Subject: A bandsaw for our joinery customers

We supply machines to joinery and furniture shops and want a floor-standing vertical bandsaw for wood, with a tilting table, for ripping, resawing and curves. We expect to sell 500 a year. The works cost should stay under €3,000, or we lose the small shops.

Our customers saw boards up to 400 mm high and need 400 mm between band and column. The table should be at least 600 x 550 mm, stand 850 to 1,100 mm high and carry 80 kg. It must tilt 45° to the right and at least 5° to the left. Stock is fed by hand, with up to 150 N.

They keep bands in 4,064 mm loops, 3 to 40 mm wide, and jigs with 3/4 x 3/8 inch mitre bars. The saw must take both. Softwood wants at least 950 m/min with 180 N of pull at the band. Dense woods want no more than 650 m/min, with 330 N. Bands are slackened every evening, and the tension setting shouldn't be lost by it.

The shops have 400 V three-phase sockets fused at 16 A, and extractors with 100 mm hoses. The band must stop within 10 s, and the saw must not restart by itself after a power cut. It has to satisfy EN ISO 19085-16.

Space is tight: 1.25 x 1.25 m of floor with everything shut, under a 2.4 m ceiling. It is moved by pallet truck, so please keep it under 450 kg.

**Design reasoning**

**What the band pulls on**

1. **Load case.** Band tension governs the frame. A 40 x 0.8 mm band at 100 MPa pulls with 2 x 32 mm² x 100 MPa = 6.4 kN, so frame and axles are laid out for 7 kN. The table is laid out for 1,000 N, against the 80 kg asked for.

2. **Two wheels of 470 mm.** Three 300 mm wheels would also give the throat, but they bend a 0.8 mm band to 206,000 x 0.8 / 300 = 549 MPa at every turn. Two wheels of 411 mm would just reach 400 mm of throat, at 401 MPa. At 470 mm it is 351 MPa, for about 60 mm more width, which the floor space allows.

3. **A welded box frame.** The column is 210 x 195 mm in 4 mm S235, about 50 kg. Cast with 10 mm walls it would weigh about 112 kg, and with head and housings cast too the saw would pass 450 kg. Laser-cut, folded sheet also needs no large patterns, which suits 500 a year and the cost aim. The band bends the column with 7 kN x 369 mm = 2.6 kN·m. That is 13 MPa where the button and hatch openings overlap, so stiffness matters more than strength.

**Tight by day, slack by night**

4. **Spring, screw and crank.** An M16 x 2 screw pulls the upper wheel's slide up through a 379 N/mm die spring. Ten millimetres of squeeze give 3.8 kN, and 18 mm, the most, give 6.8 kN. With the screw alone, slackening would take five to nine turns and lose the setting. So the screw hangs on a yoke that a crank lowers by 2 x 11 x cos 15° = 21 mm. That exceeds 18 mm, so the band always goes slack and the screw stays as set. The crank stands 15° past centre and an index plunger locks its lever.

5. **Fixed axles.** Both wheels turn on 6206 bearings on axles of 42CrMo4. The lower axle's weakest section is its 30 mm tail at the holder: 7 kN x 105 mm = 735 N·m, or 277 MPa, before the fillet's notch effect. The axle doesn't rotate, so this stress doesn't reverse.

**Two speeds, one motor**

6. **A stepped belt drive.** A 3.75 kW motor at 1,440 rpm drives through steps of 106/208 and 63/240 mm, for 1,084 and 558 m/min. An inverter at half speed leaves the torque, and so the pull, near 208 N. The belt gives 3,750 W / 9.3 m/s = 403 N, and costs less. The price is a belt shifted by hand, on a motor that swings up on a plate.

**Holding a thin band straight**

7. **Guides above and below the table.** Ball-bearing rollers run beside the band and a grooved roller behind it. The side rollers' eccentric pins set the gap and slide to suit the band's width. The upper set hangs on a 30 x 25 mm post with rack, pinion and worm. The worm, with a lead angle under 5°, holds the post by itself. One turn moves it 6.3 mm, so full travel takes 72 turns.

**Tilting without leaving the cut**

8. **The axis lies in the table's top, at the band.** A hinge pin under the 50 mm deep table would carry the slit at least 50 x sin 45° = 35 mm sideways at full tilt. A cast trunnion of 130 mm radius in a turned seat puts the axis where no pin could stand. The ends of its slot stop the table at 10° left and 45° right. A handwheel, geared 8.7 to 1, turns it with help from a gas strut. The table overhangs its single trunnion, so a roller holds its rear down while the clamp is open.

**Stopping and keeping fingers out**

9. **Two brakes.** While there is supply, a DC injection module brakes the motor whenever the contactor drops. A pedal also drops it and presses a lining on a 238 mm drum, which works without supply.

10. **Guards.** Both doors have interlocks. A guard travels with the post, and a roll-up steel strip closes its left side. Under the table, a fixed guard and two hinged flaps cover the rollers in front and at the sides.

**How it is made**

- Frame, doors, guards and rails: S235 and DC01 sheet, laser-cut and folded, the frame and doors welded; powder-coated.
- Wheels, wheel pulley, table, trunnion and seat: sand-cast iron, with draft and machining stock. The wheel slide is ductile iron. Patterns are affordable at this volume.
- Handwheels: sand-cast aluminium.
- Axles and release shaft: turned and ground. Pinions and idler: C45, hobbed; the tilt sector is laser-cut with its teeth, and the worm wheel is bronze.
- Guide heads, lift yoke and lock cam: milled from blocks.
- Fence face and pedal: aluminium extrusions, sawn to length.
- Switch pod and pedal cap: injection-moulded.
- Bought: motor, belt, bands, bearings, tension spring, gas strut, roll-up strip, switches, starter parts, star knobs and fasteners.

**Order of assembly**

1. Weld and coat the frame; fit glands, clips and door switches.
2. Bolt in the tensioner, release crank, post gearbox and post.
3. Fit lower axle, brake, motor and pulley, then both wheels, the lower one with the belt already round its pulley.
4. Wire the starter on its plate on the bench, pass it through the column's rear hatch, connect it and close the hatch.
5. Fit post guard, guides and band.
6. Fit trunnion, table, shields, lower guard and gas strut.
7. Add rails, fence and mitre gauge, and hang the doors.
8. Align the lower wheel and the post by their jack screws, square the table, and test earth and interlocks.

**Check against the brief**

- Throat 400 mm: met, 459 mm at the narrowest place.
- Cutting height 400 mm: met, 456 mm with the rollers at their lowest setting.
- Table: met, 685 x 610 mm at 980 mm. Tilt: met, 45° and 10°.
- 80 kg on the table and 150 N of feed: to be tested.
- 4,064 mm loops: met; the slide then stands 17 mm up its 22 mm of upward travel.
- Bands of 3 to 40 mm: met, with two limits. Over 30 mm, the fence tube must come off to fit the band. A 40 mm band gets at most 6.8 kN / 64 mm² = 106 MPa.
- Mitre bars: met. In a slot of 19.05 mm a bar of the full 3/4 inch would need easing, so the slot is milled to 19.05 + 0.1 = 19.15 mm, and 13 mm deep with its undercut. Our own gauge's bar is 19.05 mm wide.
- Speeds: met, 1,084 and 558 m/min. Pull: 208 and 403 N before belt losses; to be tested.
- Slackening without losing the setting: met.
- 16 A supply: met when running, the motor takes 8 A; its starting current on a 16 A fuse is to be tested. Hoses: met, two ports of 100 mm.
- Stop within 10 s: not yet met in a power cut, when only the pedal brakes the band. Otherwise to be tested; estimates are 5 s by injection and 3.5 s with 200 N on the pedal.
- No restart by itself: met; the contactor needs a new press of the start button.
- EN ISO 19085-16: not yet met, as the doors' locks, the post's guard and the lower guard must still change; the rest is to be assessed.
- Floor: about 1,030 x 1,100 mm as drawn. The motor with a spring-applied brake is longer; whether it fits the 1,250 - 1,100 = 150 mm left at the rear is to be checked. Ceiling: met, 2,131 mm with the post raised.
- Mass: met, 379 kg. Pallet truck: not met without a pallet, as the base is closed all round and only 47 mm high, while lowered forks take about 85 mm.
- Works cost: not costed; parts and hours at 500 a year must be priced against the €3,000 before release. Folded sheet, sand castings, the belt drive and bought parts serve it.

Weak spots, and what must change:

- The doors are interlocked but not locked, so one can be opened while the band runs down. Their switches must have locks that open only at standstill and stay shut in a power cut; their room behind the frame's rims and their wiring have to be worked out. None of the changes in this list is in the model below yet; all of them hold up its release.
- Injection braking fails with the supply; only the pedal is left. A motor with a spring-applied brake must replace the injection; its torque, a hand release for tracking, and the standstill signal for the doors' locks, which is lost with the injection module, have to be worked out.
- The roll-up strip isn't rigid: a push estimated at 140 N bows it off its lips. Rigid telescoping sheets must replace it; how they clear the upper wheel with the post raised has to be worked out.
- The lower guard must be unscrewed for each band change, and is easily left off. It must be hinged and get a locking switch like the doors'; its room under the tilted table has to be worked out.
- The base is too low for a pallet truck's forks. Feet, or a taller base with fork openings, must raise the saw; their height and the saw's stability on them have to be worked out.

design.py (build123d, millimetres) builds the pieces and their assembly, and ends with product, the parts list, where each made piece names the folder of its shop programs. Its other words: bodies: what moves as one, the first standing still; joins: how the copies of a body hold; joints: a tree, each at 0 in the pose drawn; after: joints that move first; stops: copies that meet at the end of a range; loops: pins that close a linkage; couples: gears, screws, belts and cables; followers: pushed along until they touch; springs: their two ends; cables: drawn only; order: each copy with the way it comes from, and how far; show: about six seconds of the product at work; along: threaded on before the wire is fixed; carries: the load of its use; yearly: how many are made in a year; spec: the ratings, loads, sizes and flows of such a product; drives: what moves each axis; tools: tool points with their payload; harnesses: wires and cables with their ends, holds and runs, cut to length. Part 1 of 9:

FILE: design.py
"""x = 0 runs through the wheel axles, y = 0 is the frame's front, z = 0 the floor.
Plates of the frame are drawn from that datum, the other pieces from their own axis or their module's datum."""
from math import acos, asin, atan2, cos, degrees, dist, hypot, pi, radians, sin, sqrt, tan

from build123d import *


# Fits
PIN_FIT = 0.02  # a pressed pin's hole is reamed this much under its size
PRESS_FIT = 0.04  # interference of a bush, hub or ring on a ground or reamed seat
SPOT_D, SPOT_DEPTH = 16, 2  # the spot face for an M8 cap screw on a casting

# Base, column and housings
BASE_X, BASE_Y, BASE_BOW, BASE_H, BASE_T = (-494, 326), (-80, 410), 85, 47, 5
BASE_BOLTS = [(BASE_X[0] + 20, BASE_Y[1] - 22), (BASE_X[1] - 20, BASE_Y[1] - 22)]
BASE_RIB_Y, BASE_RIB_T = (0, 187), 8
COLUMN_X, COLUMN_T, COLUMN_R, HEIGHT = (-474, -264), 4, 10, 2066
COLUMN_SEAM = 80  # where its two channels are butt-welded and ground flush
COLUMN_MID = sum(COLUMN_X) / 2
INNER, SIDE, DEPTH, WALL = COLUMN_X[1], 306, 195, 3  # both housings span INNER to SIDE
REAR = DEPTH - WALL  # inner face of the back walls
BACK_X = INNER - COLUMN_R + sqrt(COLUMN_R ** 2 - (COLUMN_R - WALL) ** 2)  # where they meet the column's bend
RIM, HINGE_BAR, SLIT_X, CHANNEL_X, CHANNEL_Y = 24, 14, -246, -226, 150
RISING_WAY = (18, 90)  # in y, where the rising band passes deck and head
DECK_Z, DECK_T, BAND_Z = 815, 6, 775
HEAD_Z, HEAD_R, HEAD_RISE, HEAD_FALL = 1511, 150, 2.5, 2  # the floor rises and the roof falls by these degrees
WELL_X, BEAM_Y, BEAM_Z = 158, 92, 1636
CROWN_Y, CROWN_Z, CROWN_END = 162, 2019, 205
SPINE_HALF, SPINE_Y, SPINE_T = 103, 100, 8
PAD_Y = REAR - SPINE_T
AXLE_CHANNEL_Y, AXLE_CHANNEL_HALF, STIFFENER_T = 164, 68, 5
CAP_T, CHANNEL_T, BAFFLE_T, PORT_T, STRIP_T, PANE_T = 12, 3, 2, 2, 1.5, 4
LIFTING_HOLE, LIFTING_THREAD = (INNER - 40, DEPTH / 2), 16  # for a lifting eye; a plug seals it once the saw stands
BRACKET_X, BRACKET_Y, BRACKET_Z, BRACKET_T = 130, 378, (602, 731), 6
CHUTE_X, CHUTE_Z, CHUTE_SLOPE, INSERT_AT, INSERT_SCREWS = 159, 708, 40, 90, [(x, 45) for x in (-47, 47)]
INSERT_HALF, INSERT_Y, INSERT_T, INSERT_SLIT, SLIT_SAW, CLAMP_T = 32, (4, 100), 15, 3, 100, 1.5
INSERT_WINDOW = (44, 70), (0, 49)  # size and middle
SLIT_SAW_END = (44, 37)  # where the slitting saw's centre stops in the band's plane
BAFFLE = [(INNER, 232), (165, 105), (SIDE - WALL, 105)]
PORT_D, PORT_L, PORT_SCREW = 100, 64, 59  # for 100 mm extraction hose
LOWER_PORT, UPPER_PORT = (220, 133), (230, 662)
WINDOW_YZ, WINDOW_SIZE = (57, 1813), (52, 76)

# Doors
HINGE_X, DOOR_GAP, DOOR_D, DOOR_T, DOOR_LIP = -266, 5, 35, 2, 20
DOOR_W = SIDE - HINGE_X
DOOR_BACK, DOOR_FRONT, DOOR_EDGE = -DOOR_GAP / 2, -DOOR_GAP / 2 - DOOR_D, 2.5  # from the hinge pin
DOOR_MID = (DOOR_W + DOOR_EDGE) / 2
UPPER_OPEN, LOWER_OPEN, DOOR_MOST = 90, 95, 98.4
LOWER_DOOR_Z = (53, 811)
UPPER_HINGE, LOWER_HINGE = (1789, 500, 4, 145), (424, 668, 5, 153)  # middle, length, screws, their pitch
LEAF_W, LEAF_T, LEAF_SCREW, LEAF_STAGGER = 16, 1, 11, 4
LATCH_Y, LATCH_Z, LATCH_STUD_Y = 9, (1725, 518), -9.5
LATCH_D, LATCH_RECESS, LATCH_DEPTH, LATCH_GAP, LATCH_BORES = 54, (18, 49.4), 7, 16, [(6.1, 0), (11, 19.3)]
DOOR_WINDOW, DOOR_WINDOW_SIZE, DOOR_WINDOW_SCREWS = (74, 1570), (70, 50), (92, 60)
BADGE_SCREWS, BADGE_T = [(236, 1765), (388, 1765)], 6

# Wheels and band
BLADE_X, BLADE_Y, BLADE_W, BLADE_T, TOOTH_PITCH, TOOTH_H = 235, 55, 16, 0.8, 25.4 / 6, 2
LOWER_Z, UPPER_Z = 518, 1795
TYRE_R, TYRE_T, TYRE_W, CROWN = BLADE_X - BLADE_T / 2, 3, 44, 0.3
WHEEL_W, WHEEL_WEB, HUB_D, HUB_L = 50, (6, 17), 100, 64
WHEEL_WINDOW, SWELL_AT, SWELL_SIZE, SWELL_SUNK = [(-58, 88, 8), (58, 88, 8), (97, 150, 24), (0, 183, 150), (-97, 150, 24)], 138, (29, 66), 14
HUB_BORE, HUB_CORE, HUB_SPIGOT, CAST_STOCK = 61.98, 52, (98, 4), 3  # the bore is 62 N7
WHEEL_BEARING, BEARING_GAP = (30, 62, 16), 30  # 6206
UPPER_PHASE, LOWER_PHASE = 1, 18
AXLE_NOSE = BLADE_Y - BEARING_GAP / 2 - WHEEL_BEARING[2]
AXLE_SEAT = BEARING_GAP + 2 * WHEEL_BEARING[2]
AXLE_D, AXLE_TAIL, AXLE_THREAD, AXLE_TAP, AXLE_PRESS, AXLE_WASHER_T = 38, 30, 20, 22, 30.04, 4
HOLDER_L, HOLDER_D, HOLDER_BORE, JACK_AT, JACK_FLAT, JACK_L = 57, 60, 40, 44, 13, 25
HOLDER_LAND = (AXLE_CHANNEL_Y - 4, AXLE_CHANNEL_Y + 2)  # in y, where the axle rocks in the holder's nose
AXLE_FILLET = 2  # at the lower axle's shoulder on the holder, whose mouth is chamfered to clear it
JACK_SEAT = (HOLDER_D / 2 - 1.5, JACK_AT - 11)  # the nuts' flats: from the axis, from the back wall
COVER_D, COVER_L, COVER_T, COVER_BEND, COVER_FLANGE, COVER_PCD = 88, 79, 1.5, 3, 118, 104
BRUSH_ANGLE, BRUSH_BRACKET_T, BRUSH_HALF, BRUSH_L, BRUSH_BACK, BRUSH_WEAR = 133, 3, 11, 50, (-34, -18), 6
BRUSH_SCREWS = [(sum(BRUSH_BACK) / 2, z) for z in (-13, 13)]

# Belt drive; ISO 9982 PK grooves
RIB_PITCH, RIBS, GROOVE_H, GROOVE_DEPTH, GROOVE_ANGLE, RIB_H, BELT_BACK = 3.56, 8, 4.1, 3, 40, 2.4, 2.2
MOTOR_STEPS, WHEEL_STEPS, STEP_Y = (106, 63), (208, 240), (100, 130)  # 1080 and 560 m/min
STEP_HALF = (STEP_Y[1] - STEP_Y[0]) / 2
PULLEY_Y, PULLEY_PCD, PULLEY_PAD, DRUM_D, DRUM_END = BLADE_Y + HUB_L / 2, 82, 13, 238, 162
MOTOR_Z, MOTOR_PLATE_T, MOTOR_PIVOT, MOTOR_LOCK, MOTOR_SWING = 275, 10, -150, 133, 12
BELT_TAKE_UP = 2.5  # degrees of swing that are left for the belt's stretch
MOTOR_Y = DEPTH + MOTOR_PLATE_T
MOTOR_FLANGE, MOTOR_SPIGOT, MOTOR_PCD, MOTOR_SHAFT = 160, 110, 130, (28, 120)  # IEC 112 B14, with a long shaft that runs under both steps
KEYWAY = (8, 3.3)  # DIN 6885, for a key 8 x 7
MOTOR_KEY_L, MOTOR_HUB_D, PULLEY_SCREW_Y = 100, 52, (162, 180)  # the screws stand over the key
MOTOR_L, MOTOR_CORE_R, SHIELD_R, COWL_R, COWL_Z, COWL_BEND, COWL_SCREWS = 326, 90, 96, 110, -236, 30, (66, 186, 306)
FIN_R, FIN_Z, FIN_PITCH, LUG_ANGLE, EYE_PAD = 104, (-240, -42), 10, 72, (44, -132)  # the lifting pad's angle and middle
GRILLE_R, GRILLE_RINGS, GRILLE_SLOT, GRILLE_SPOKES = 78, range(20, 70, 11), 7, 6
RATING_ARC, RATING_Z, RATING_T = (18, 60), (COWL_Z - 50, COWL_Z - 6), 0.5
TERMINAL_ANGLE, TERMINAL_AT, TERMINAL_SIZE, TERMINAL_BASE, TERMINAL_LID = 114, (142, 44, -144), (98, 76), 27, 36
HANDLE_D, HANDLE_START, HANDLE_SLOPE, HANDLE_L, HANDLE_OUT, HANDLE_BEND, HANDLE_SCREWS = 18, (84, 64), -7, 174, 62, 27, (12, 64)
HANDLE_FLAT, HANDLE_FLAT_L = 7, 96  # its seat on the motor plate, from the rod's axis
GRIP, SMALL_GRIP, GRIP_STUD = (108, 36, 10), (78, 26, 8), 12  # length, ball, thread

# Foot brake
BRAKE_PIVOT, BRAKE_Y, BRAKE_T, BRAKE_SWING = (190, 262), 148, 8, 8
BRAKE_ARC, LINING_Y, LINING_T, BRAKE_BAND_T, BRAKE_TAB_T = (-145, -75), (-2, 14), 5, 4, 3
ARM_PIVOT, ARM_EYE_R, ARM_BACK_R, ARM_TAIL = (-145, 486), 16, 163, (140, 16)  # the tail's end and its depth there
BRAKE_NOSE, BRAKE_NOSE_R = (-78, 76), 14  # from the lever's pivot
BRAKE_BOSS_D, BRAKE_RIB_Z, BRAKE_RIB_H, BRAKE_RIB_T = 29, (240, 408), 30, 6
PEDAL_X, PEDAL_L, PEDAL_Z, PEDAL_T, PEDAL_SCREWS = 335, 92, 250, 3, (22, 72)
PEDAL_TOP, PEDAL_SLOPE, PEDAL_STUDS = 32, 9, [(x, y) for x in (24, 68) for y in range(-120, -40, 24)]
PEDAL_HEEL, PEDAL_SOCKET = 5, (BRAKE_T + 0.5, 15.5)  # the wall behind the lever, and the depth and half height of the socket round it
PEDAL_WEBS = [(-10, -35), (-60, 21), (-108, -40.5), (-108, 13.5)]  # a truss between tread and sole
BRAKE_SPRING_X, BRAKE_SPRING_TOP, BRAKE_SPRING_D, BRAKE_SPRING_WIRE = 262, 385, 14, 1.8
SPRING_POST_D, SPRING_NECK_D, SPRING_NECK = 10, 6, (13, 29)
BRAKE_SWITCH = (119, 287)
MICRO_BODY, MICRO_HOLES, MICRO_PLUNGER, MICRO_PRESSED = (27.8, 15.9, 10.3), [(-11.1, 5.15), (11.1, -5.15)], 6.3, 9  # V3 size
MICRO_POTTING = 5

# Upper wheel carrier, from the wheel's height on the tension screw's axis
CARRIER_Y, BAR_X, BAR_D, CARRIER_HALF, CARRIER_T = 142, 58, 20, 76, 36
CROSSBAR_T, CROSSBAR_Y, CROSSBAR_Z, CROSSBAR_SCREW = 20, (-CARRIER_T / 2, PAD_Y - CARRIER_Y), (-150, 155), 40
SLIDE_Z, SLIDE_BOSS, SLIDE_WINDOW, SLIDE_GAP = (-113, 25), -68, (-106, 7), 46
SPRING_FITTED, NUT_H, SCREW_D, SCREW_PITCH = 66, 22, 16, 2
PIVOT_Y, BLOCK_HALF, BLOCK_T, TRACKING, TRACKING_STUD = -34.5, 45, 25, (35, -90), 110
CAM_Z, CAM_D, CAM_THROW, CAM_PAST, CAM_SHAFT_D, CAM_SPIGOT, CAM_PCD = 102, 52, 11, 15, 25, 74, 96  # the yoke drops 21, the spring is never squeezed more than 18
CAM_NOSE, CAM_FACE, CAM_ROOT, CAM_FLANGE, CAM_BOSS = -16, 19.8, 1, (124, 12), 70
CAM_ROLLER, CAM_WEB_D, CAM_CLIP = (20, CAM_D, 25), 50, (19, 1.2)  # NUTR2052 on the crank pin, and the groove and thickness of its DIN 471 ring
HALF_TENSION, INDEX_PIN, INDEX_HOLE, INDEX_THREAD, INDEX_Y, INDEX_STROKE = 80, 5, 5.3, 10, 268, 6
INDEX_ANGLES = (0, HALF_TENSION)  # a plunger locks the lever so far down, at full and at half tension
CAM_TOP = CAM_Z + CAM_THROW * cos(radians(CAM_PAST)) + CAM_D / 2
YOKE_Z, THRUST_Z, THRUST = (47, 152), 59, (15, 28, 9)  # 51102
THRUST_TRACK, THRUST_BALL, THRUST_BALLS = (THRUST[0] + THRUST[1]) / 4, 4.762, 12  # 3/16 inch balls
LEVER_Y, LEVER_D, LEVER_L = 280, 16, 315
TENSION_WHEEL_Z = 1508
SCREW_THREAD, COLLAR_Z, COLLAR = (-120, YOKE_Z[0] - 0.2), THRUST_Z + THRUST[2], (12, 24, 15)  # the collar's thread, flats and height
SLIDE_NIPPLES, RELEASE_NIPPLE = [(x, -46) for x in (-BAR_X, BAR_X)], (CAM_BOSS / 2 - 1, 57)  # the latter from the axis and from the head's back
COLLAR_SCREW, LEVER_HUB, TRACKING_LOCK = COLLAR[2] - 6, (44, 36), (40, 36, 44, 58)  # the lock's knurl, where its thread and its knurl start, its end
TENSION_SWITCH, STRIKER_Y, STRIKER_D = (-47, UPPER_Z + YOKE_Z[0] + 5), 10, 8
SWITCH_HINGE, SWITCH_ROLLER, SWITCH_ROLLER_D, SWITCH_SWING = (11, 9), (-22, 14.5), 4.8, (-7, 3)  # its lever as pressed, and how far it springs out and can go on
SCALE_XZ = (-170, 1578)
SCALE_SCREWS = [(SCALE_XZ[0] + 27, SCALE_XZ[1] + z) for z in (25, -25)]
POINTER_PIVOT, POINTER_PIN, POINTER_KNEE, POINTER_TIP = (-69, -62), (5, -63), -85, (-172, -239)

# Handwheels
TENSION_WHEEL, POST_WHEEL, TILT_WHEEL = (200, 52, 14, 39, 20), (140, 36, 12, 36, 16, 8), (200, 44, 16, 40, 22, 8)  # diameter, hub, bore, dish, rim, grip's thread
HANDWHEEL_HUB, HANDWHEEL_SCREW, HANDWHEEL_SCREW_L, GRIP_IN = 26, 11, 12, 7
TENSION_FLAT, POST_FLAT, TILT_FLAT = [wheel[2] / 2 - 1 for wheel in (TENSION_WHEEL, POST_WHEEL, TILT_WHEEL)]  # for the set screws, from the shafts' axes

# Guide post and guides, from the middle of the side rollers
GUIDE_Z, LOWER_GUIDE_Z, POST_UP, POST_DOWN = 1319, 885, 136, 315
POST_HALF, POST_Y, POST_Z = 15, (113, 138), (54, 676)
POST_MID = sum(POST_Y) / 2
MODULE, BACKLASH, POST_PINION, WORM_D = 2, 0.2, 18, 24
RACK_X, RACK_T, RACK_Z, RACK_TEETH, RACK_SCREWS = 18, 10, 137, 78, (153, 380, 607)
WORM_Y, WORM_Z, WORM_L = 128, 1636, 30
WORM_CHAMFER = 2.6  # along its axis, from tip to root: the thread runs out blunt
WORM_LEAD = degrees(atan2(MODULE, WORM_D))
PINION_X, PINION_Z = BLADE_X + RACK_X + MODULE * POST_PINION / 2, WORM_Z - (WORM_D + MODULE * POST_PINION) / 2
GEARBOX_X, GEARBOX_Y, GEARBOX_BACK, GEARBOX_Z = (198, 302), POST_Y[0] - RACK_T - 0.1, 156, (1566, 1670)
GEARBOX_JACKS, GEARBOX_SCREWS = [[(x, z) for x in (208, 290) for z in rows] for rows in ((1576, 1660), (1591, 1645))]  # the jacks set the post parallel to the band
GEARBOX_PAD_X, GEARBOX_PAD_Z, GEARBOX_FOOT = (190, SIDE - WALL), (1550, 1690), PAD_Y - 1.5
GEARBOX_COVER_SCREWS = [(max(x, 209.5), z) for x, z in GEARBOX_JACKS]  # the left ones stand clear of the guard's lip
GEARBOX_COVER_T, GEARBOX_NIPPLE, WORM_PIN = 6, (PINION_X, WORM_Z), 11
WORM_WHEEL_W, WORM_WHEEL_BORE, WORM_KEY, WORM_KEYWAYS = 12, 14, (5, 5, 18), (3, 2.3)  # DIN 6885, the depths in shaft and hub
WORM_HUB_D, WORM_HUB_Z = 24, (-WORM_WHEEL_W / 2, 14)
WORM_KEYWAY_W = WORM_KEY[0] + 0.04  # D10 in the hub
GIB_T, GIB_SEAT, GIB_SCREWS, GIB_SCREW_L, GIB_FACE = 4, 1.5, [(POST_MID, z) for z in (1592, 1644)], 25, GEARBOX_X[0] + 3
LOCK_PAD, POST_LOCK_STUD, POST_WHEEL_X, POST_WHEEL_SPIN = (8.8, 6), 60, SIDE + 16, 232
POST_SCREW_Y, RACK_GROOVE = POST_MID + 3, (12, 0.8)
POST_STOPS = (GEARBOX_Z[0] - POST_UP - 5 - GUIDE_Z, GEARBOX_Z[1] + POST_DOWN + 5 - GUIDE_Z)
ROLLER, ROLLER_GAP, ROLLER_Y, ROLLER_SPACER, ECCENTRIC = (12, 32, 10), 0.1, 50, 5, 1.5  # 6201
ROLLER_X = (ROLLER[1] + BLADE_T) / 2 + ROLLER_GAP
ROLLER_L = 2 * ROLLER[2] + ROLLER_SPACER
ROLLER_BACK = 7  # so far the pins slide back, to stay behind the teeth of a 3 mm band
GUIDE_Y, GUIDE_PIN_D, GUIDE_HALF, GUIDE_WING_Y = (90, 146), 12, 30, (108, 130)
ROLLER_SHOULDER = GUIDE_Y[0] - ROLLER_BACK - ROLLER_Y
GUIDE_SCREWS, GUIDE_SCREW_SEAT = [(-4, 120), (-4, 132)], POST_Z[0] - 50
ROLLER_KNOB, ROLLER_TAP, FEED_KNOB_D, GUIDE_KNOB_D = (17, 18, 12), 14, 27, 28  # the roller knob's diameter, length and screw seat
THRUST_BAR, THRUST_ROLLER_D, THRUST_BEARING = (14, 38), 32, (6, 19, 6)  # 626
THRUST_SEAT = THRUST_BEARING[1] - 0.015  # N7, as the outer ring turns
THRUST_GROOVE = (3, 2, 60)  # root, depth and angle: the band may run 1.1 off the middle
THRUST_Y = BLADE_Y + BLADE_W / 2 + THRUST_ROLLER_D / 2 - 1.5  # the band's back runs 1.5 deep in the groove
THRUST_FLATS, THRUST_TAP = ((4, 17), (5, 26)), 29  # for roller and wing screw: from the axis, where each stops
FEED_Y, FEED_NECK, FEED_SCREWS = 176, (-0.1, 2.1), (63, 77)
FEED_STUD, FEED_BACK = 32, 14  # the roller reaches the back of bands from 3 to 40 wide
GUARD_X, GUARD_Y, GUARD_Z, GUARD_T, GUARD_SCREWS = (-34, 26), (10, 88), (24, 532), 1.5, (84, 102)
GUARD_HINGE_Z, GUIDE_CLAMP = (62, 522), (94, 798)
GUARD_MAGNET, GUARD_SIDE_Z = (-22, 130), (62, 195)  # its left side ends under the wheel
SHUTTER_X, SHUTTER_Y, SHUTTER_T, SHUTTER_D, SHUTTER_Z = GUARD_X[0] - 1, (12, 96), 0.3, 34, 1547  # above that, a strip off a roll closes it
GUARD_LIP_Y = 95  # the lip that the strip lies on ends clear of the gearbox's cover
SHUTTER_AXIS = (BLADE_X + SHUTTER_X - SHUTTER_D / 2, SHUTTER_Z)
SHUTTER_PAD_Y, SHUTTER_PAD_Z, SHUTTER_PAD_T, SHUTTER_LUG_T, SHUTTER_PIN_L = (26, 78), (66, 80), 4, 8, 90
SHUTTER_LUG_Y = BEAM_Y + STIFFENER_T
HOOD_Z, HOOD_SCREWS = (1534, 1567), [(y, SHUTTER_Z) for y in (24, 74)]
SHUTTER_SCREWS = [(y, sum(SHUTTER_PAD_Z) / 2) for y in (35, 69)]
FEED_T, POINTER_T, HEIGHT_POINTER_T = 2, 1.5, 1
RULE_T, TICK_PITCH, TICK_DEPTH, HEIGHT_RULE, FENCE_RULE = 0.8, 5, 0.3, (470, 25), (600, 15)
HEIGHT_RULE_AT, FENCE_RULE_AT, HEIGHT_POINTER = (49, 50), (-580, -331), (552, 50)  # on the guard, the fence tube and the head's floor
SCALE_T, SCALE_TICK_Y, SCALE_ZERO, SCALE_PITCH, SCALE_TICKS = 1, (-31, 22), -25, 6.2, 8  # a line for each kN on the wheel
LOWER_GUIDE_TRAVEL, GUIDE_KNOB, GUIDE_LUG, APRON_T = 16, (112, 848), (SIDE - 28, SIDE - 16), 8
LOWER_GUARD_HALF, LOWER_GUARD_Y, LOWER_GUARD_Z = 43, 76, (902, 918)  # the tops of its sides and its front
FINE_MODULE, GUIDE_PINION, GUIDE_RACK_X, GUIDE_RACK_Y, GUIDE_RACK_SCREWS = 1, 20, (268, 276), (56, 82, 136), (62, 75)
GUIDE_KNOB_FLAT, GUIDE_KNOB_SCREW, GUIDE_RACK_FOOT, GUIDE_RACK_GAPS = 3.5, 4.5, DECK_Z + 20, 7  # gaps to each side of the pinion
APRON_Y, GUIDE_PLATE_Z, GUIDE_RACK_LINE = (52, 148), (DECK_Z, LOWER_GUIDE_Z - POST_Z[0]), GUIDE_KNOB[1] - FINE_MODULE * GUIDE_PINION / 2

# Table, from the tilt axis in its top
TABLE_Z, TABLE_X, TABLE_Y, TABLE_H, TABLE_T, TABLE_RIM = 980, (-410, 275), (-235, 375), 50, 11, 8
TABLE_CHAMFERS = (1.5, 1)  # round the top, and round the rim's lower edge
TILT = (-10, 45)
MITRE_X, MITRE_W, MITRE_H = 102, 19.15, 9.5  # the slot for 3/4 x 3/8 inch mitre bars, with 0.1 of play
THROAT_D, THROAT_T, THROAT_SLOT, THROAT_RELIEF, SLIT = 76, 5, (4, 22), (10, 2, 1.2), 2  # the relief's width, offset and lip
THROAT_PCD, SLIT_PIN_D, SLIT_PIN_Z, SLIT_PIN_OUT, SLIT_PIN_DROP, SLIT_PIN_BEND = THROAT_D - 12, 10, -20, 14, 72, 13
TABLE_STOCK, SLIT_PIN_HOLE, SLIT_PIN_IN, LANYARD_SCREW = 4, 9.9, 15, (185, TABLE_Y[0] + 6)
SLIT_PIN_CONE = [((SLIT_PIN_HOLE + PRESS_FIT + z / 50) / 2, z) for z in (-SLIT_PIN_IN, 0)]  # 1 in 50; it wedges in the mouth of a plain reamed hole
TABLE_RIBS, TABLE_RIB_H = ((-280, -150, 195), (-120, -20, 152)), 38
RIB_RELIEF_X, RIB_RELIEF_H, RIB_RELIEF_RAMP = (65, 90), 33, 10  # the rear rib is lower where the tilted table comes down over the lower guide head
TRUNNION_R, TRUNNION_T, TRUNNION_Y, TRUNNION_TOP, TRUNNION_FLANGE = 130, 14, (202, 302), -24, 14
TRUNNION_MID = sum(TRUNNION_Y) / 2
TABLE_LOCK_Y, TABLE_LOCK_D, TABLE_LOCK_L, TABLE_LOCK_SWING, SHOE_HALF, SHOE_H = 276, 12, 188, 30, 14, 16  # the clamp stands far from the edge that the table would tip on
CHEEK_WINDOW = [(255, 692, 4), (296, 692, 6), (352, 765, 6), (352, 801, 6), (255, 801, 6)]  # the lock's handle stands out through it
TRUNNION_SCREWS = [(x, y) for x in (-75, 75) for y in (TRUNNION_Y[0] - 15, TRUNNION_Y[1] + 15)]
SEAT_X, SEAT_Y, SEAT_T, SEAT_TOP, SEAT_LIP = (-95, 71), (175, 331), 14, -112, 6
SEAT_SCREWS = [(x, y) for x in (-60, 40) for y in (SEAT_Y[0] + 10, SEAT_Y[1] - 12)]
TRUNNION_SPOT_Z, SEAT_SPOT_Z = TRUNNION_TOP - TRUNNION_FLANGE + SPOT_DEPTH, DECK_Z - TABLE_Z + SEAT_T - SPOT_DEPTH  # where their screws' heads bear
SECTOR_TEETH, IDLER_TEETH, TILT_PINION, TRAIN_ANGLE, GEAR_Y, GEAR_T = 156, 32, 18, -105, 345, 10
SECTOR_SCREWS = [(x, -34) for x in (-50, 30, 110)]
TILT_WHEEL_Y, TILT_WHEEL_SPIN, TILT_BUSH = 400, 145, (16, 22, 20)
TILT_SCALE_R, TILT_POINTER_T, TILT_POINTER_SCREW = (122, 146), 1, (BLADE_X, GEAR_Y + GEAR_T + 13)
TRACK_ROLLER, TRACK_R, TRACK_PLAY, TRACK_POST_Y = (10, 22, 12, 23), 108, 0.3, (GEAR_Y - 11, GEAR_Y - 1)  # KRE22: stud, ring, width, stud's length
TRACK_COLLAR = (13, 9.8)  # its eccentric, which sets it down on the track without play
TRACK_PITCH = 1  # its stud has the fine thread M10 x 1
STRUT_FOOT, STRUT_HEAD, STRUT_Y = (70, 600), (-200, -60), (DEPTH + 12, DEPTH + 22)  # the gas spring's pins on the housing and, from the tilt axis, under the table
STRUT_ROD, STRUT_TUBE, STRUT_L, STRUT_STROKE = (8, 250), (18, 262), 485, 200  # diameters, and lengths from the eyes
STRUT_BRACKET_T, STRUT_BRACKET_HALF, STRUT_SCREWS = 6, 15, [(STRUT_HEAD[0], y) for y in (233, 255)]
STOP_XY, STOP_D, STOP_THROW, STOP_H = (-188, 120), 75, 19, 20
SHIELD_Y, SHIELD_HALF, SHIELD_R, SHIELD_WEB, SHIELD_SCREWS = 44, 42, 72, 28, [(58, y) for y in (-22, 22)]  # two shields hang under the table, one each side of the slit
FLAP_L, FLAP_TAB, FLAP_HINGE, FLAP_SWING = 105, (19, 24), (0, 66, 0, 0), [(-13, 79), (-46, 15)]  # their flaps lie on the lower guard at every tilt

# Rails and fence; the fence from the middle of its body
TUBE_X, TUBE_Y, TUBE_Z, TUBE_T, TUBE_R = (-612, 290), (-342, -266), (-58, -20), 3, 5
PLUG_HEAD, PLUG_DEPTH, PLUG_RIBS = (3, 7), 15, (-3, -6.5, -10, -13.5)
RAIL_X, RAIL_T, RAIL_TOP, RAIL_SCREW_Z = (-570, -16), 6, -12, -26
RAIL_SCREWS, RAIL_SLOT, TUBE_SCREWS = (-370, -205, -42), 30, (-520, -290, -60)
REAR_RAIL_TOP, REAR_RAIL_SCREWS, FENCE_FOOT_Y = -14, [(x, RAIL_SCREW_Z - 8) for x in (-370, -130, 235)], TABLE_Y[1] + 17
TUBE_MID = sum(TUBE_Y) / 2
FENCE_X, FENCE_HALF, FENCE_Y, FENCE_Z = -310, 19, (-354, 414), (5, 85)
FACE_T, FACE_Y, FACE_Z, FACE_CORNER = 40, (-352, 385), (1, 168), (36, 100)
CLAMP_BAR_X, CLAMP_BAR_Y, CLAMP_BAR_Z, CLAMP_BAR_H, CLAMP_SCREWS = (FENCE_HALF + 3, FENCE_HALF + 9), (-240, 300), 29, 18, (-172, 232)
CARRIAGE_HALF, CARRIAGE_Y, CARRIAGE_Z, CARRIAGE_T = 128, (-304, -259), -11, 5
GLIDES = [(x, -284) for x in (-110, 110)]  # nylon screws: the fence rides on their tips, and they set it square to the table
ADJUSTERS = [(x, sum(TUBE_Z) / 2) for x, _ in GLIDES]  # they set the lock's pressure, and the fence to the band
CURSOR_X, CURSOR_T, CURSOR_SCREWS, LENS_SCREWS = 64, 1.5, [(44, -291), (84, -291)], [(44, -316), (84, -316)]
LENS_Y, LENS_T, FENCE_END_T, REAR_RAIL_T, WEAR_T = -326, 7.5, 3, 4, 0.5
CHEEK_GAP, CHEEK_T, SHOE_PIN, LOCK_PIN, LOCK_R, LOCK_THROW = 20.4, 4, (-386, 41), (-416, -35), 18, 3
LOCK_ANGLE, LOCK_SEAT = 209, 13.5  # the handle's slope when locked, and its shoulder from the pin
RESAW_D, RESAW_L, RESAW_NOTCH, RESAW_AT = 45, 150, 6.5, (45, 64)
RESAW_PARKED = (-70, 51)  # behind the fence while its tall face is on

# Mitre gauge, from its pivot on the table's top, +y toward the band; it is kept behind the column
GAUGE_XZ, GAUGE_OFF, GAUGE_SWING, GAUGE_STOPS = (-396, 1620), 25, 60, (-45, 0, 45)
GAUGE_BAR_W, GAUGE_BAR_Y, GAUGE_DISC, GAUGE_DISC_Y = MITRE_W - 0.1, (-116, 304), (23, 3.3), 282
GAUGE_R, GAUGE_DECK, GAUGE_STOCK, GAUGE_SLOT_R, GAUGE_PIVOT_L = 70, 13, 2, 42, 10
GAUGE_HALF, GAUGE_FENCE_Y, GAUGE_H, GAUGE_RIB_X, GAUGE_HEEL = 75, (12, 20), 50, 56, -14
GAUGE_FACE_HOLES, GAUGE_SCALE_R, GAUGE_GRIP = [(x, 34) for x in (-35, 35)], (56, 69), (90, 30, 8, 23)  # the grip's length, ball, thread and stud
GAUGE_LUG_HALF, GAUGE_LUG_R, GAUGE_LUG_ROOT, GAUGE_SCREW_R, GAUGE_SCREW_L = 4, 83, 3, 77.5, 16
STOP_PIN_D, STOP_PIN_XZ, STOP_PIN_L, STOP_PIN_KNOB, STOP_PIN_PULL, STOP_PIN_FLAT = 6, (9, 7), 42, (12, 12), 12, 2
STOP_BLOCK_X, STOP_BLOCK_Y, STOP_BLOCK_H, STOP_BLOCK_SCREWS = (-9, 16), (GAUGE_BAR_Y[0], -86), 15, [(0, -110), (0, -92)]
GAUGE_POINTER_T, GAUGE_HOLDER, GAUGE_HOLDER_T, GAUGE_HOLDER_PITCH = 1, (50, 120, 34), 2, 80

# Controls
PANEL_Z, PANEL_SIZE, PANEL_SCREWS, PANEL_T = 1183, (138, 232), (114, 206), 2
PANEL_WAY, POD_WAY, INLET_SIZE, INLET_WAY = (100, 190), (56, 120), (80, 80), (64, 26)  # the holes behind the plates
GASKET_T, GASKET_GAP = 2, 1.4  # foam seals every cover of the column against dust
POD_W, POD_Z, POD_H, POD_T, START_Z, STOP_Z = 90, (-80, 84), 14, 3, 38, -33
POD_SCREWS, POD_WELL, STOP_LENS = [(0, 72), (0, -68)], 6, (28, 29)  # the screws' wells across; the lens's diameter and seat
BOX_XZ, BOX_SIZE, BOX_T = (-386, 503), (120, 390, 58), 2  # tall enough to carry the isolator over 600
BOX_SCREWS, LID_SCREWS, BOX_GLAND, BOX_KNOCKOUT = (80, 330), (102, 372), (0, 22), (150, 27)
BOX_RAIL, BOX_SEAL, EARTH_SCREW = -20, 6.5, (37, -90)  # the screw bonds box and column
LID_STUD, PANEL_STUD = (40, -75), (-35, 20)  # earth studs, the latter under the pod
ISOLATOR_AT, ISOLATOR_PLATE, ISOLATOR_BODY, ISOLATOR_SCREWS, ISOLATOR_TURN = (-105, 31), (48, 5), (43, 39), (36, 36), 60
ISOLATOR_COLLAR, SHACKLE_D = (36.4, 42, 14), 7  # a padlock through the collar holds the knob at off
MAINS_AT, MAINS_FLANGE, MAINS_SCREWS, MAINS_BACK = (0, -145), (70, 5), (56, 56), (40, 20)  # IEC 60309, 16 A, 3P+E
INLET_XZ, INLET_BUSHES, INLET_SCREWS, CABLE_D = (-391, 118), [(20, 14), (-20, 14)], [(-32, -10), (32, -10)], 9.5
DOOR_SWITCH_Z, DOOR_SWITCH, DOOR_SWITCH_STUDS, WELD_STUD_L, WELD_STUD_FLANGE = (1880, 438), (30, 75, 22), [(-10, 36), (10, 36)], 30, (5.5, 1)  # at the latch edge, which opens no further than the key draws out
WIRE_WAYS, CLIP_H = [(172, 414), (140, DOOR_SWITCH_Z[1]), (166, 1795), (140, 2036)], 6  # for pedal, lower door, tension and upper door switch
SWITCH_CABLE_D, SMALL_GLAND = 5.6, (12, 1.5)  # each goes into the column through a gland of its own
WIRE_CLIPS = [(x, z) for _, z in WIRE_WAYS[:2] for x in range(-160, 231, 130)]
COLUMN_CLIPS = [(y, z) for y in (92, 114) for z in (1150, 950)] + [(35, 1040)]  # inside its left wall
KEY_DROP, KEY_TONGUE, KEY_FOOT, KEY_SCREWS = 12, (10, 2, 25), (30, 10, 2.5), [(-10, 0), (10, 0)]  # the key goes in so far from the switch's seat
CROWN_CLIPS, HEAD_CLIP = [(x, WIRE_WAYS[3][1]) for x in (-170, -10, 150)], (270, 1945)
HATCH_Z, HATCH_WAY, HATCH_SIZE, HATCH_STUD = 960, (150, 440), (186, 476), (-55, -90)  # in the column's back
HATCH_SCREWS = [(x, y) for x in (-84, 84) for y in range(-228, 229, 152)]
STARTER_Y, STARTER_SIZE, STARTER_T, STARTER_SCREWS, STARTER_BAR = 66, (146, 410), 3, (124, 390), (20, 6)  # the starter's plate goes in and out through the hatch
STARTER_TIE, STARTER_TIE_SLOT = 85, (5, 8)  # the supply cable is tied to the lower bar, beside the plate
STARTER_ROWS, STARTER_RAIL_L, DIN_L, DIN_SCREWS = (-140, -5, 150), 140, 84, [(-31, 0), (31, 0)]
CONTACTOR_Y, SUPPLY_SIZE, DC_BRAKE_SIZE, BRAKE_FUSE_SIZE = (-29, 76), (32, 125, 102), (45, 73, 120), (35, 78, 58)
TERMINAL_PITCH, CHAIN_WAYS, TWIN_TIERS = 8, 7, ((32, 28), (19, 46))  # a four-clamp terminal's outer and inner tier: from its middle, and high

ADD, CUT, KEEP = Mode.ADD, Mode.SUBTRACT, Mode.INTERSECT
RIGHT, LEFT, BACK, FRONT, UP, DOWN = (1, 0, 0), (-1, 0, 0), (0, 1, 0), (0, -1, 0), (0, 0, 1), (0, 0, -1)
ALONG = {"x": RIGHT, "y": BACK, "z": UP}
CLEAR = {3: 3.4, 4: 4.5, 5: 5.5, 6: 6.6, 8: 9, 10: 11, 12: 13.5}
COARSE = {3: 0.5, 4: 0.7, 5: 0.8, 6: 1, 8: 1.25, 10: 1.5, 12: 1.75, 16: 2, 20: 2.5}
CENTRE, STANDING = [(0, 0)], (Align.CENTER, Align.CENTER, Align.MIN)


# ---------------------------------------------------------------- features
# A sketch across "x" is drawn in (y, z), across "y" in (x, z), across "z" in (x, y).

def polar(r, angle, centre=(0, 0)):
    return centre[0] + r * cos(radians(angle)), centre[1] + r * sin(radians(angle))


def circle_of(d, count, start=45, centre=(0, 0)):
    return [polar(d / 2, start + 360 * k / count, centre) for k in range(count)]


def corners(size, centre=(0, 0)):
    return [(centre[0] + i * size[0] / 2, centre[1] + j * size[1] / 2) for i, j in ((-1, -1), (1, -1), (1, 1), (-1, 1))]


def panel(size, r=0, centre=(0, 0)):
    return [(*p, r) for p in corners(size, centre)]


def oblong(u, v, r=0):
    return [(u[0], v[0], r), (u[1], v[0], r), (u[1], v[1], r), (u[0], v[1], r)]


def about(half, middle=0):
    return middle - half, middle + half


def on(point, way=UP, spin=0):
    """The place at point whose z points along way."""
    return Plane(point, x_dir=BACK if way in (RIGHT, LEFT) else RIGHT, z_dir=way).location * Rot(0, 0, spin)


def across(axis, at):
    return {"x": Plane.YZ.offset(at), "y": Plane.XZ.offset(-at), "z": Plane.XY.offset(at)}[axis]


def outline(points):
    """A face through corners (u, v), rounded corners (u, v, radius) and middles of arcs (u, v, "arc")."""
    path = []
    for before, point, after in zip([points[-1], *points], points, [*points[1:], points[0]]):
        p, r = Vector(point[:2]), point[2] if len(point) > 2 else 0
        if r == "arc" or not r:
            path.append((p, bool(r)))
            continue
        a, b = (Vector(before[:2]) - p).normalized(), (Vector(after[:2]) - p).normalized()
        half = acos(a.dot(b)) / 2
        path += [(p + a * (r / tan(half)), False), (p + (a + b).normalized() * (r / sin(half) - r), True), (p + b * (r / tan(half)), False)]
    edges = []
    for (p, middle), (q, arc), (s, _) in zip(path, path[1:] + path[:1], path[2:] + path[:2]):
        if arc:
            edges.append(Edge.make_three_point_arc(p, q, s))
        elif not middle and (q - p).length > 1e-6:
            edges.append(Edge.make_line(p, q))
    face = Face(Wire(edges))
    return face if face.normal_at().Z > 0 else -face


def folded(path, t, r=None):
    """The section of a bent sheet: one face follows path, the metal lies to its left; r, or a point's third number, is the inner radius."""
    points = [Vector(p[:2]) for p in path]
    ways = [(b - a).normalized() for a, b in zip(points, points[1:])]
    near, far = [], []
    for given, p, a, b in zip(path, points, [ways[0], *ways], [*ways, ways[-1]]):
        q = p + Vector(-a.Y - b.Y, a.X + b.X) * (t / (1 + a.dot(b)))
        inner, turn = given[2] if len(given) > 2 else r or t, a.cross(b).Z
        radii = (0, 0) if abs(turn) < 1e-9 else (inner + t, inner) if turn > 0 else (inner, inner + t)
        near.append((p.X, p.Y, radii[0]))
        far.append((q.X, q.Y, radii[1]))
    return near + far[::-1]


def arc_band(r0, r1, start, end, centre=(0, 0), round_ends=False):
    """Part of a ring; with round ends, a curved slot."""
    middle, r, half = (start + end) / 2, (r0 + r1) / 2, (r1 - r0) / 2
    caps = [[(*polar(half, a + s * 90, polar(r, a, centre)), "arc")] * round_ends for a, s in ((end, 1), (start, -1))]
    return [polar(r1, start, centre), (*polar(r1, middle, centre), "arc"), polar(r1, end, centre), *caps[0],
            polar(r0, end, centre), (*polar(r0, middle, centre), "arc"), polar(r0, start, centre), *caps[1]]


def gear_teeth(count, which=None, phase=0, module=MODULE):
    """Involute teeth of 20 degrees, the first centred on the angle phase."""
    r = module * count / 2
    base, root, tip = r * cos(radians(20)), r - 1.25 * module, r + module
    involute = lambda radius: tan(acos(base / radius)) - acos(base / radius)
    half = lambda radius: degrees((pi * module / 2 - BACKLASH) / (2 * r) + involute(r) - involute(max(radius, base)))
    flank = [(root,)] * (root < base) + [(max(root, base),), (r, "arc"), (tip,)]
    return [(*polar(f[0], phase + 360 * k / count + side * half(f[0])), *f[1:]) for k in which or range(count) for side in (-1, 1) for f in flank[::-side]]


def prism(axis, points, span, mode=ADD):
    """Sketches an outline, or a list of them, and extrudes it over span."""
    with BuildSketch(across(axis, min(span))) as sketch:
        add([outline(p) for p in (points if isinstance(points[0], list) else [points])])
    extrude(sketch.sketch, amount=abs(span[1] - span[0]), dir=ALONG[axis], mode=mode)


def drafted(axis, points, start, end, angle, mode=ADD):
    """Extrudes an outline from start to end, narrowing by the draft angle."""
    plane = across(axis, start)
    with BuildSketch(plane) as sketch:
        add([outline(p) for p in (points if isinstance(points[0], list) else [points])])
    extrude(sketch.sketch, amount=(end - start) * sum(plane.z_dir), taper=angle, mode=mode)


def blended(axis, points, start, end, angle, r, within):
    """A drafted pad with a fillet at its root; within: the outline of the face that it stands on."""
    ground = oblong(about(HEIGHT), about(HEIGHT)), sorted((start, 2 * start - end))
    with BuildPart(mode=Mode.PRIVATE) as pad:
        drafted(axis, points, start, end, angle)
        prism(axis, *ground)
        fillet([edge for face in pad.faces() for wire in face.inner_wires() for edge in wire.edges()], r)
        drafted(axis, within, start, end, 1, KEEP)
    add(pad.part)


def block(x, y, z, mode=ADD):
    prism("z", oblong(x, y), z, mode)


def boss(axis, places, d, span, mode=ADD):
    with BuildSketch(across(axis, min(span))) as sketch:
        with Locations(*places):
            Circle(d / 2)
    extrude(sketch.sketch, amount=abs(span[1] - span[0]), dir=ALONG[axis], mode=mode)


def drill(axis, places, d, span):
    boss(axis, places, d, span, CUT)


def turned(profile, mode=ADD):
    """Revolves a half section (radius, z) about z."""
    with BuildSketch(Plane.XZ) as sketch:
        add(outline(profile))
    revolve(sketch.sketch, Axis.Z, mode=mode)


def revolved(profile):
    with BuildPart() as body:
        turned(profile)
    return body.part


def stepped(start, *steps, lead=0.5):
    """The half section of a shaft from z = start in steps of (diameter, end), chamfered at both ends."""
    profile, z = [], start
    for d, end in steps:
        profile, z = profile + [(d / 2, z), (d / 2, end)], end
    first, last = profile[0][0], profile[-1][0]
    return [(0, start), (first - lead, start), (first, start + lead), *profile[1:-1], (last, z - lead), (last - lead, z), (0, z)]


def sleeve(bore, outside, length, lead=0.5):
    """A turned ring with chamfered edges."""
    r = outside / 2
    with BuildPart() as ring:
        turned([(bore / 2, 0), (r - lead, 0), (r, lead), (r, length - lead), (r - lead, length), (bore / 2, length)])
    return ring.part


def countersink(places, d):
    """Seats for ISO 10642 heads; each place's z points out of the face."""
    with Locations(*places):
        Cone(d / 2, 1.12 * d, 0.62 * d, align=(Align.CENTER, Align.CENTER, Align.MAX), mode=CUT)


def hexagon(flats):
    return circle_of(flats / cos(radians(30)), 6, 0)


# ---------------------------------------------------------------- standard and bought parts

CAP_HEAD = {3: 5.5, 4: 7, 5: 8.5, 6: 10, 8: 13, 10: 16}
BUTTON_HEAD = {3: 5.7, 4: 7.6, 5: 9.5, 6: 10.5, 8: 14, 10: 17.5}
HEXAGON = {3: (5.5, 2, 2.4), 4: (7, 2.8, 3.2), 5: (8, 3.5, 4.7), 6: (10, 4, 5.2), 8: (13, 5.3, 6.8), 10: (16, 6.4, 8.4), 20: (30, 12.5, 18)}  # flats, head, nut
THIN_NUT = {6: 3.2, 10: 5, 20: 10}
WASHER = {5: (5.3, 10, 1), 6: (6.4, 12, 1.6), 8: (8.4, 16, 1.6), 10: (10.5, 20, 2)}
SPRING_WASHER, TRACK_WASHER, SHIM = (8.1, 14.8, 2), (10.2, 18.1, 2.2), (12.1, 18, 1.6)  # DIN 127 B 8 and B 10, DIN 988
WAVE_WASHER = {6: (6.4, 12, 0.5), 8: (8.4, 16, 0.5)}


def make_cap_screw(d, length):
    with BuildPart() as screw:
        turned(stepped(-length, (d, 0), (CAP_HEAD[d], d), lead=0.08 * d))
        prism("z", hexagon(0.8 * d), (0.45 * d, d), CUT)
    return screw.part


def make_button_screw(d, length):
    r, h = BUTTON_HEAD[d] / 2, 0.55 * d
    with BuildPart() as screw:
        turned([(0, -length), (d / 2 - 0.4, -length), (d / 2, 0.4 - length), (d / 2, 0), (r, 0), (r, 0.15 * h), (0.76 * r, 0.66 * h, "arc"), (0.44 * r, h), (0, h)])
        prism("z", hexagon(0.6 * d), (0.3 * h, h), CUT)
    return screw.part


def make_sunk_screw(d, length):
    with BuildPart() as screw:
        turned([(0, -length), (d / 2 - 0.4, -length), (d / 2, 0.4 - length), (d / 2, -0.62 * d), (1.12 * d, 0), (0, 0)])
        prism("z", hexagon(0.6 * d), (-0.44 * d, 0), CUT)
    return screw.part


def make_set_screw(d, length):
    with BuildPart() as screw:
        turned(stepped(-length, (d, 0)))
        prism("z", hexagon(d / 2), (-d / 2, 0), CUT)
    return screw.part


def make_stud(d, length):
    with BuildPart() as stud:
        turned(stepped(-length, (d, 0)))
    return stud.part


def make_bolt(d, length):
    with BuildPart() as bolt:
        prism("z", hexagon(HEXAGON[d][0]), (0, HEXAGON[d][1]))
        turned(stepped(-length, (d, 1)))
    return bolt.part

def make_nut(d, locking=False):
    flats, _, h = HEXAGON[d]
    with BuildPart() as nut:
        prism("z", hexagon(flats), (0, h))
        if locking:
            turned([(0, h), (0.47 * flats, h), (0.4 * flats, h + 0.3 * d), (0, h + 0.3 * d)])
        drill("z", CENTRE, d, (0, 2 * h))
    return nut.part


def make_thin_nut(d):
    with BuildPart() as nut:
        prism("z", hexagon(HEXAGON[d][0]), (0, THIN_NUT[d]))
        drill("z", CENTRE, d, (0, THIN_NUT[d]))
    return nut.part


def make_ring(bore, outside, length):
    with BuildPart() as ring:
        turned(oblong((bore / 2, outside / 2), (0, length)))
    return ring.part


def make_pin(d, length):
    with BuildPart() as pin:
        turned(stepped(0, (d, length), lead=min(1, d / 10)))
    return pin.part


def make_magnet():
    with BuildPart() as magnet:
        boss("z", CENTRE, 6, (0, 3))
    return magnet.part


def make_shoulder_screw(d, length, thread, tail):
    """ISO 7379; the shoulder ends on z = 0."""
    with BuildPart() as screw:
        turned(stepped(-tail, (thread, 0), (d - 0.04, length), (1.6 * d, length + 0.7 * d)))
        prism("z", hexagon(d / 2), (length + 0.3 * d, length + d), CUT)
    return screw.part


def make_inner_ring(bore, outside, width):
    return make_ring(bore, bore + 0.32 * (outside - bore), width)


def make_outer_ring(bore, outside, width):
    """With its shields."""
    r0, r1, r2 = bore / 2 + 0.16 * (outside - bore) + 0.05, outside / 2 - 0.12 * (outside - bore), outside / 2
    with BuildPart() as ring:
        turned([(r0, 0.5), (r1, 0.5), (r1, 0), (r2, 0, 0.5), (r2, width, 0.5), (r1, width), (r1, width - 0.5), (r0, width - 0.5)])
    return ring.part


def make_thrust_washer(bore, outside):
    """Its back on z = 0, with the groove that the balls run in."""
    with BuildPart() as washer:
        turned([(bore / 2, 0, 0.3), (outside / 2, 0, 0.3), *[(d / 2, (THRUST[2] - 0.55 * THRUST_BALL) / 2) for d in (outside, bore)]])
        with Locations((0, 0, THRUST[2] / 2 + 0.02 * (THRUST_BALL - 1))):
            Torus(THRUST_TRACK, 0.52 * THRUST_BALL, mode=CUT)
    return washer.part


def make_thrust_balls():
    """In their cage."""
    with BuildPart() as balls:
        turned(panel((1.16 * THRUST_BALL, 0.35 * THRUST_BALL), 0, (THRUST_TRACK, 0)))
        with PolarLocations(THRUST_TRACK, THRUST_BALLS):
            Sphere(THRUST_BALL / 2)
    return balls.part


def make_grease_nipple():
    """DIN 71412 A, M6."""
    with BuildPart() as nipple:
        turned([(0, -5.5), (2.5, -5.5), (3, -5), (3, 3), (2.4, 3), (2.4, 6), (3.25, 7.5, 1), (2, 10.5), (0, 10.5)])
        prism("z", hexagon(7), (0, 3))
    return nipple.part


def make_key(width, high, length):
    """DIN 6885 A, along z, its underside on x = 0."""
    with BuildPart() as key:
        with BuildSketch(Plane.YZ):
            SlotOverall(length, width, rotation=90)
        extrude(amount=high)
    return key.part


def make_bearing_seal():
    bore, outside, _ = WHEEL_BEARING
    return make_ring(bore + 0.32 * (outside - bore) + 0.1, outside - 0.24 * (outside - bore), 0.4)


def make_circlip():
    """DIN 472 62 x 2."""
    with BuildPart() as clip:
        prism("z", arc_band(27.5, 32.5, -82, 262), (0, 2))
        drill("z", [polar(29.3, a) for a in (-77, 257)], 2.5, (0, 2))
    return clip.part


def make_star_knob(d, thread, stud):
    """With a stud of that length, or a tapped bush if it is 0."""
    with BuildPart() as knob:
        turned([(0, 0), (0.2 * d, 0), (0.2 * d, 0.28 * d), (d / 2, 0.36 * d, 2), (d / 2, 0.62 * d, 4), (0, 0.62 * d)])
        drill("z", circle_of(1.12 * d, 7, 10), 0.28 * d, (0, d))
        if stud:
            turned(stepped(-stud, (thread, 1)))
        else:
            drill("z", CENTRE, thread, (0, 0.45 * d))
    return knob.part


def make_clamp_lever(length, thread, stud):
    hub = length / 4
    with BuildPart() as lever:
        for x, z, w, h in ((0, 1.1, 0.7, 0.55), (0.6, 1.45, 0.5, 0.4), (1, 1.75, 0.66, 0.36)):
            with BuildSketch(Plane.YZ.offset(x * length)):
                with Locations((0, z * hub)):
                    RectangleRounded(w * hub, h * hub, 0.14 * hub)
        loft(ruled=True)
        turned(stepped(-stud, (thread, 0), (0.78 * hub, 0.4 * hub), (hub, 1.55 * hub), (0.45 * hub, 1.7 * hub), lead=1))
    return lever.part


def make_ratchet_lever(length, thread, stud):
    with BuildPart() as lever:
        boss("x", [(0, 22)], 22, (length - 68, length))
        fillet(lever.edges().group_by(Axis.X)[-1], 8)
        boss("x", [(0, 22)], 12, (0, length - 60))
        turned(stepped(-stud, (thread, 0), (23, 10), (32, 34), lead=1))
    return lever.part


def make_wing_screw(length):
    with BuildPart() as screw:
        turned(stepped(-length, (6, 0), (12, 8)))
        prism("z", panel((28, 10), 4.9), (6, 18))
        fillet(screw.edges().group_by(Axis.Z)[-1], 1)
    return screw.part


def make_microswitch():
    length, high, thick = MICRO_BODY
    with BuildPart() as body:
        prism("z", panel((length, high), 1), (0, thick))
        drill("z", MICRO_HOLES, 3.1, (0, thick))
        drill("y", [(MICRO_PLUNGER, thick / 2)], 3.3, (2, high / 2))
        prism("z", oblong((-12, 6), (-high / 2 - MICRO_POTTING, 0), 1), (0, thick))  # the leads are potted in here
    return body.part


def make_microswitch_plunger():
    with BuildPart() as plunger:
        boss("y", [(MICRO_PLUNGER, MICRO_BODY[2] / 2)], 3.2, (MICRO_PRESSED - 6, MICRO_PRESSED))
        fillet(plunger.edges().group_by(Axis.Y)[-1], 1)
    return plunger.part


def make_lever_switch():
    length, high, thick = MICRO_BODY
    with BuildPart() as body:
        prism("z", panel((length, high), 1), (0, thick))
        boss("x", [(0, thick / 2)], 8, (0, length / 2 + MICRO_POTTING))  # the cable is potted in here
        drill("z", MICRO_HOLES, 3.1, (0, thick))
        for z in about(3.5, thick / 2):
            boss("z", [SWITCH_HINGE], 4, about(1, z))
    return body.part


def make_switch_lever():
    (x0, y0), (x1, y1), middle = SWITCH_HINGE, SWITCH_ROLLER, MICRO_BODY[2] / 2
    with BuildPart() as lever:
        prism("z", folded([(x0, y0), (x1, y1 - 1.5)], 0.5), about(2.15, middle))
        boss("z", [SWITCH_HINGE], 2, about(2.45, middle))
        boss("z", [SWITCH_ROLLER], SWITCH_ROLLER_D, about(2.4, middle))
    return lever.part


def make_gland(thread, cable):
    with BuildPart() as gland:
        turned([(0, -9), (thread / 2, -9), (thread / 2, 24, 4), (0, 24)])
        for z in ((0, 4), (7, 17)):
            prism("z", hexagon(thread + 4), z)
        drill("z", CENTRE, cable, (-9, 24))
    return gland.part


def make_gland_nut(thread):
    with BuildPart() as nut:
        prism("z", hexagon(thread + 6), (0, 5))
        drill("z", CENTRE, thread, (0, 5))
    return nut.part


# ---------------------------------------------------------------- frame

def head_floor(x):
    return HEAD_Z + (x - INNER) * tan(radians(HEAD_RISE))


def head_roof(x):
    return HEIGHT - (x - INNER) * tan(radians(HEAD_FALL))


def head_edge(left, inset=0, shift=0):
    """Up the head's right side, round its corner and along the roof to x = left."""
    x, drop = SIDE - inset, inset / cos(radians(HEAD_FALL))
    return [(x - shift, head_floor(SIDE)), (x - shift, head_roof(x) - drop, HEAD_R - inset), (left - shift, head_roof(left) - drop)]


def head_band(left, outer, inner, shift=0):
    return head_edge(left, outer, shift) + head_edge(left, inner, shift)[::-1]


def base_bow():
    """The centre and radius of the base's bowed front, and half the angle between the side bends."""
    half = (BASE_X[1] - BASE_X[0]) / 2 - 2 * BASE_T
    r = (half ** 2 + BASE_BOW ** 2) / (2 * BASE_BOW)
    return (sum(BASE_X) / 2, BASE_Y[0] - BASE_BOW + r), r, degrees(asin(half / r))


PORT_SCREWS = circle_of(2 * PORT_SCREW, 2, 0, LOWER_PORT) + circle_of(2 * PORT_SCREW, 2, 90, UPPER_PORT)
COVER_SCREWS = circle_of(COVER_PCD, 2, 0, (0, LOWER_Z))
CAM_SCREWS = circle_of(CAM_PCD, 4, 45, (0, UPPER_Z + CAM_Z))
CROSSBAR_SCREWS = [(x, UPPER_Z + z + CROSSBAR_T / 2) for z in CROSSBAR_Z for x in about(CROSSBAR_SCREW)]
TRACKING_SLOT = panel((18, 60), 8.9, (TRACKING[0], UPPER_Z + TRACKING[1]))
BRAKE_SWITCH_SCREWS = [(BRAKE_SWITCH[0] + u, BRAKE_SWITCH[1] - v) for u, v in MICRO_HOLES]
LOWER_GUARD_SCREWS = [(BLADE_X - LOWER_GUARD_HALF - 12, y) for y in (22, 64)]
GUIDE_RACK_HOLES = [(sum(GUIDE_RACK_X) / 2, y) for y in GUIDE_RACK_SCREWS]
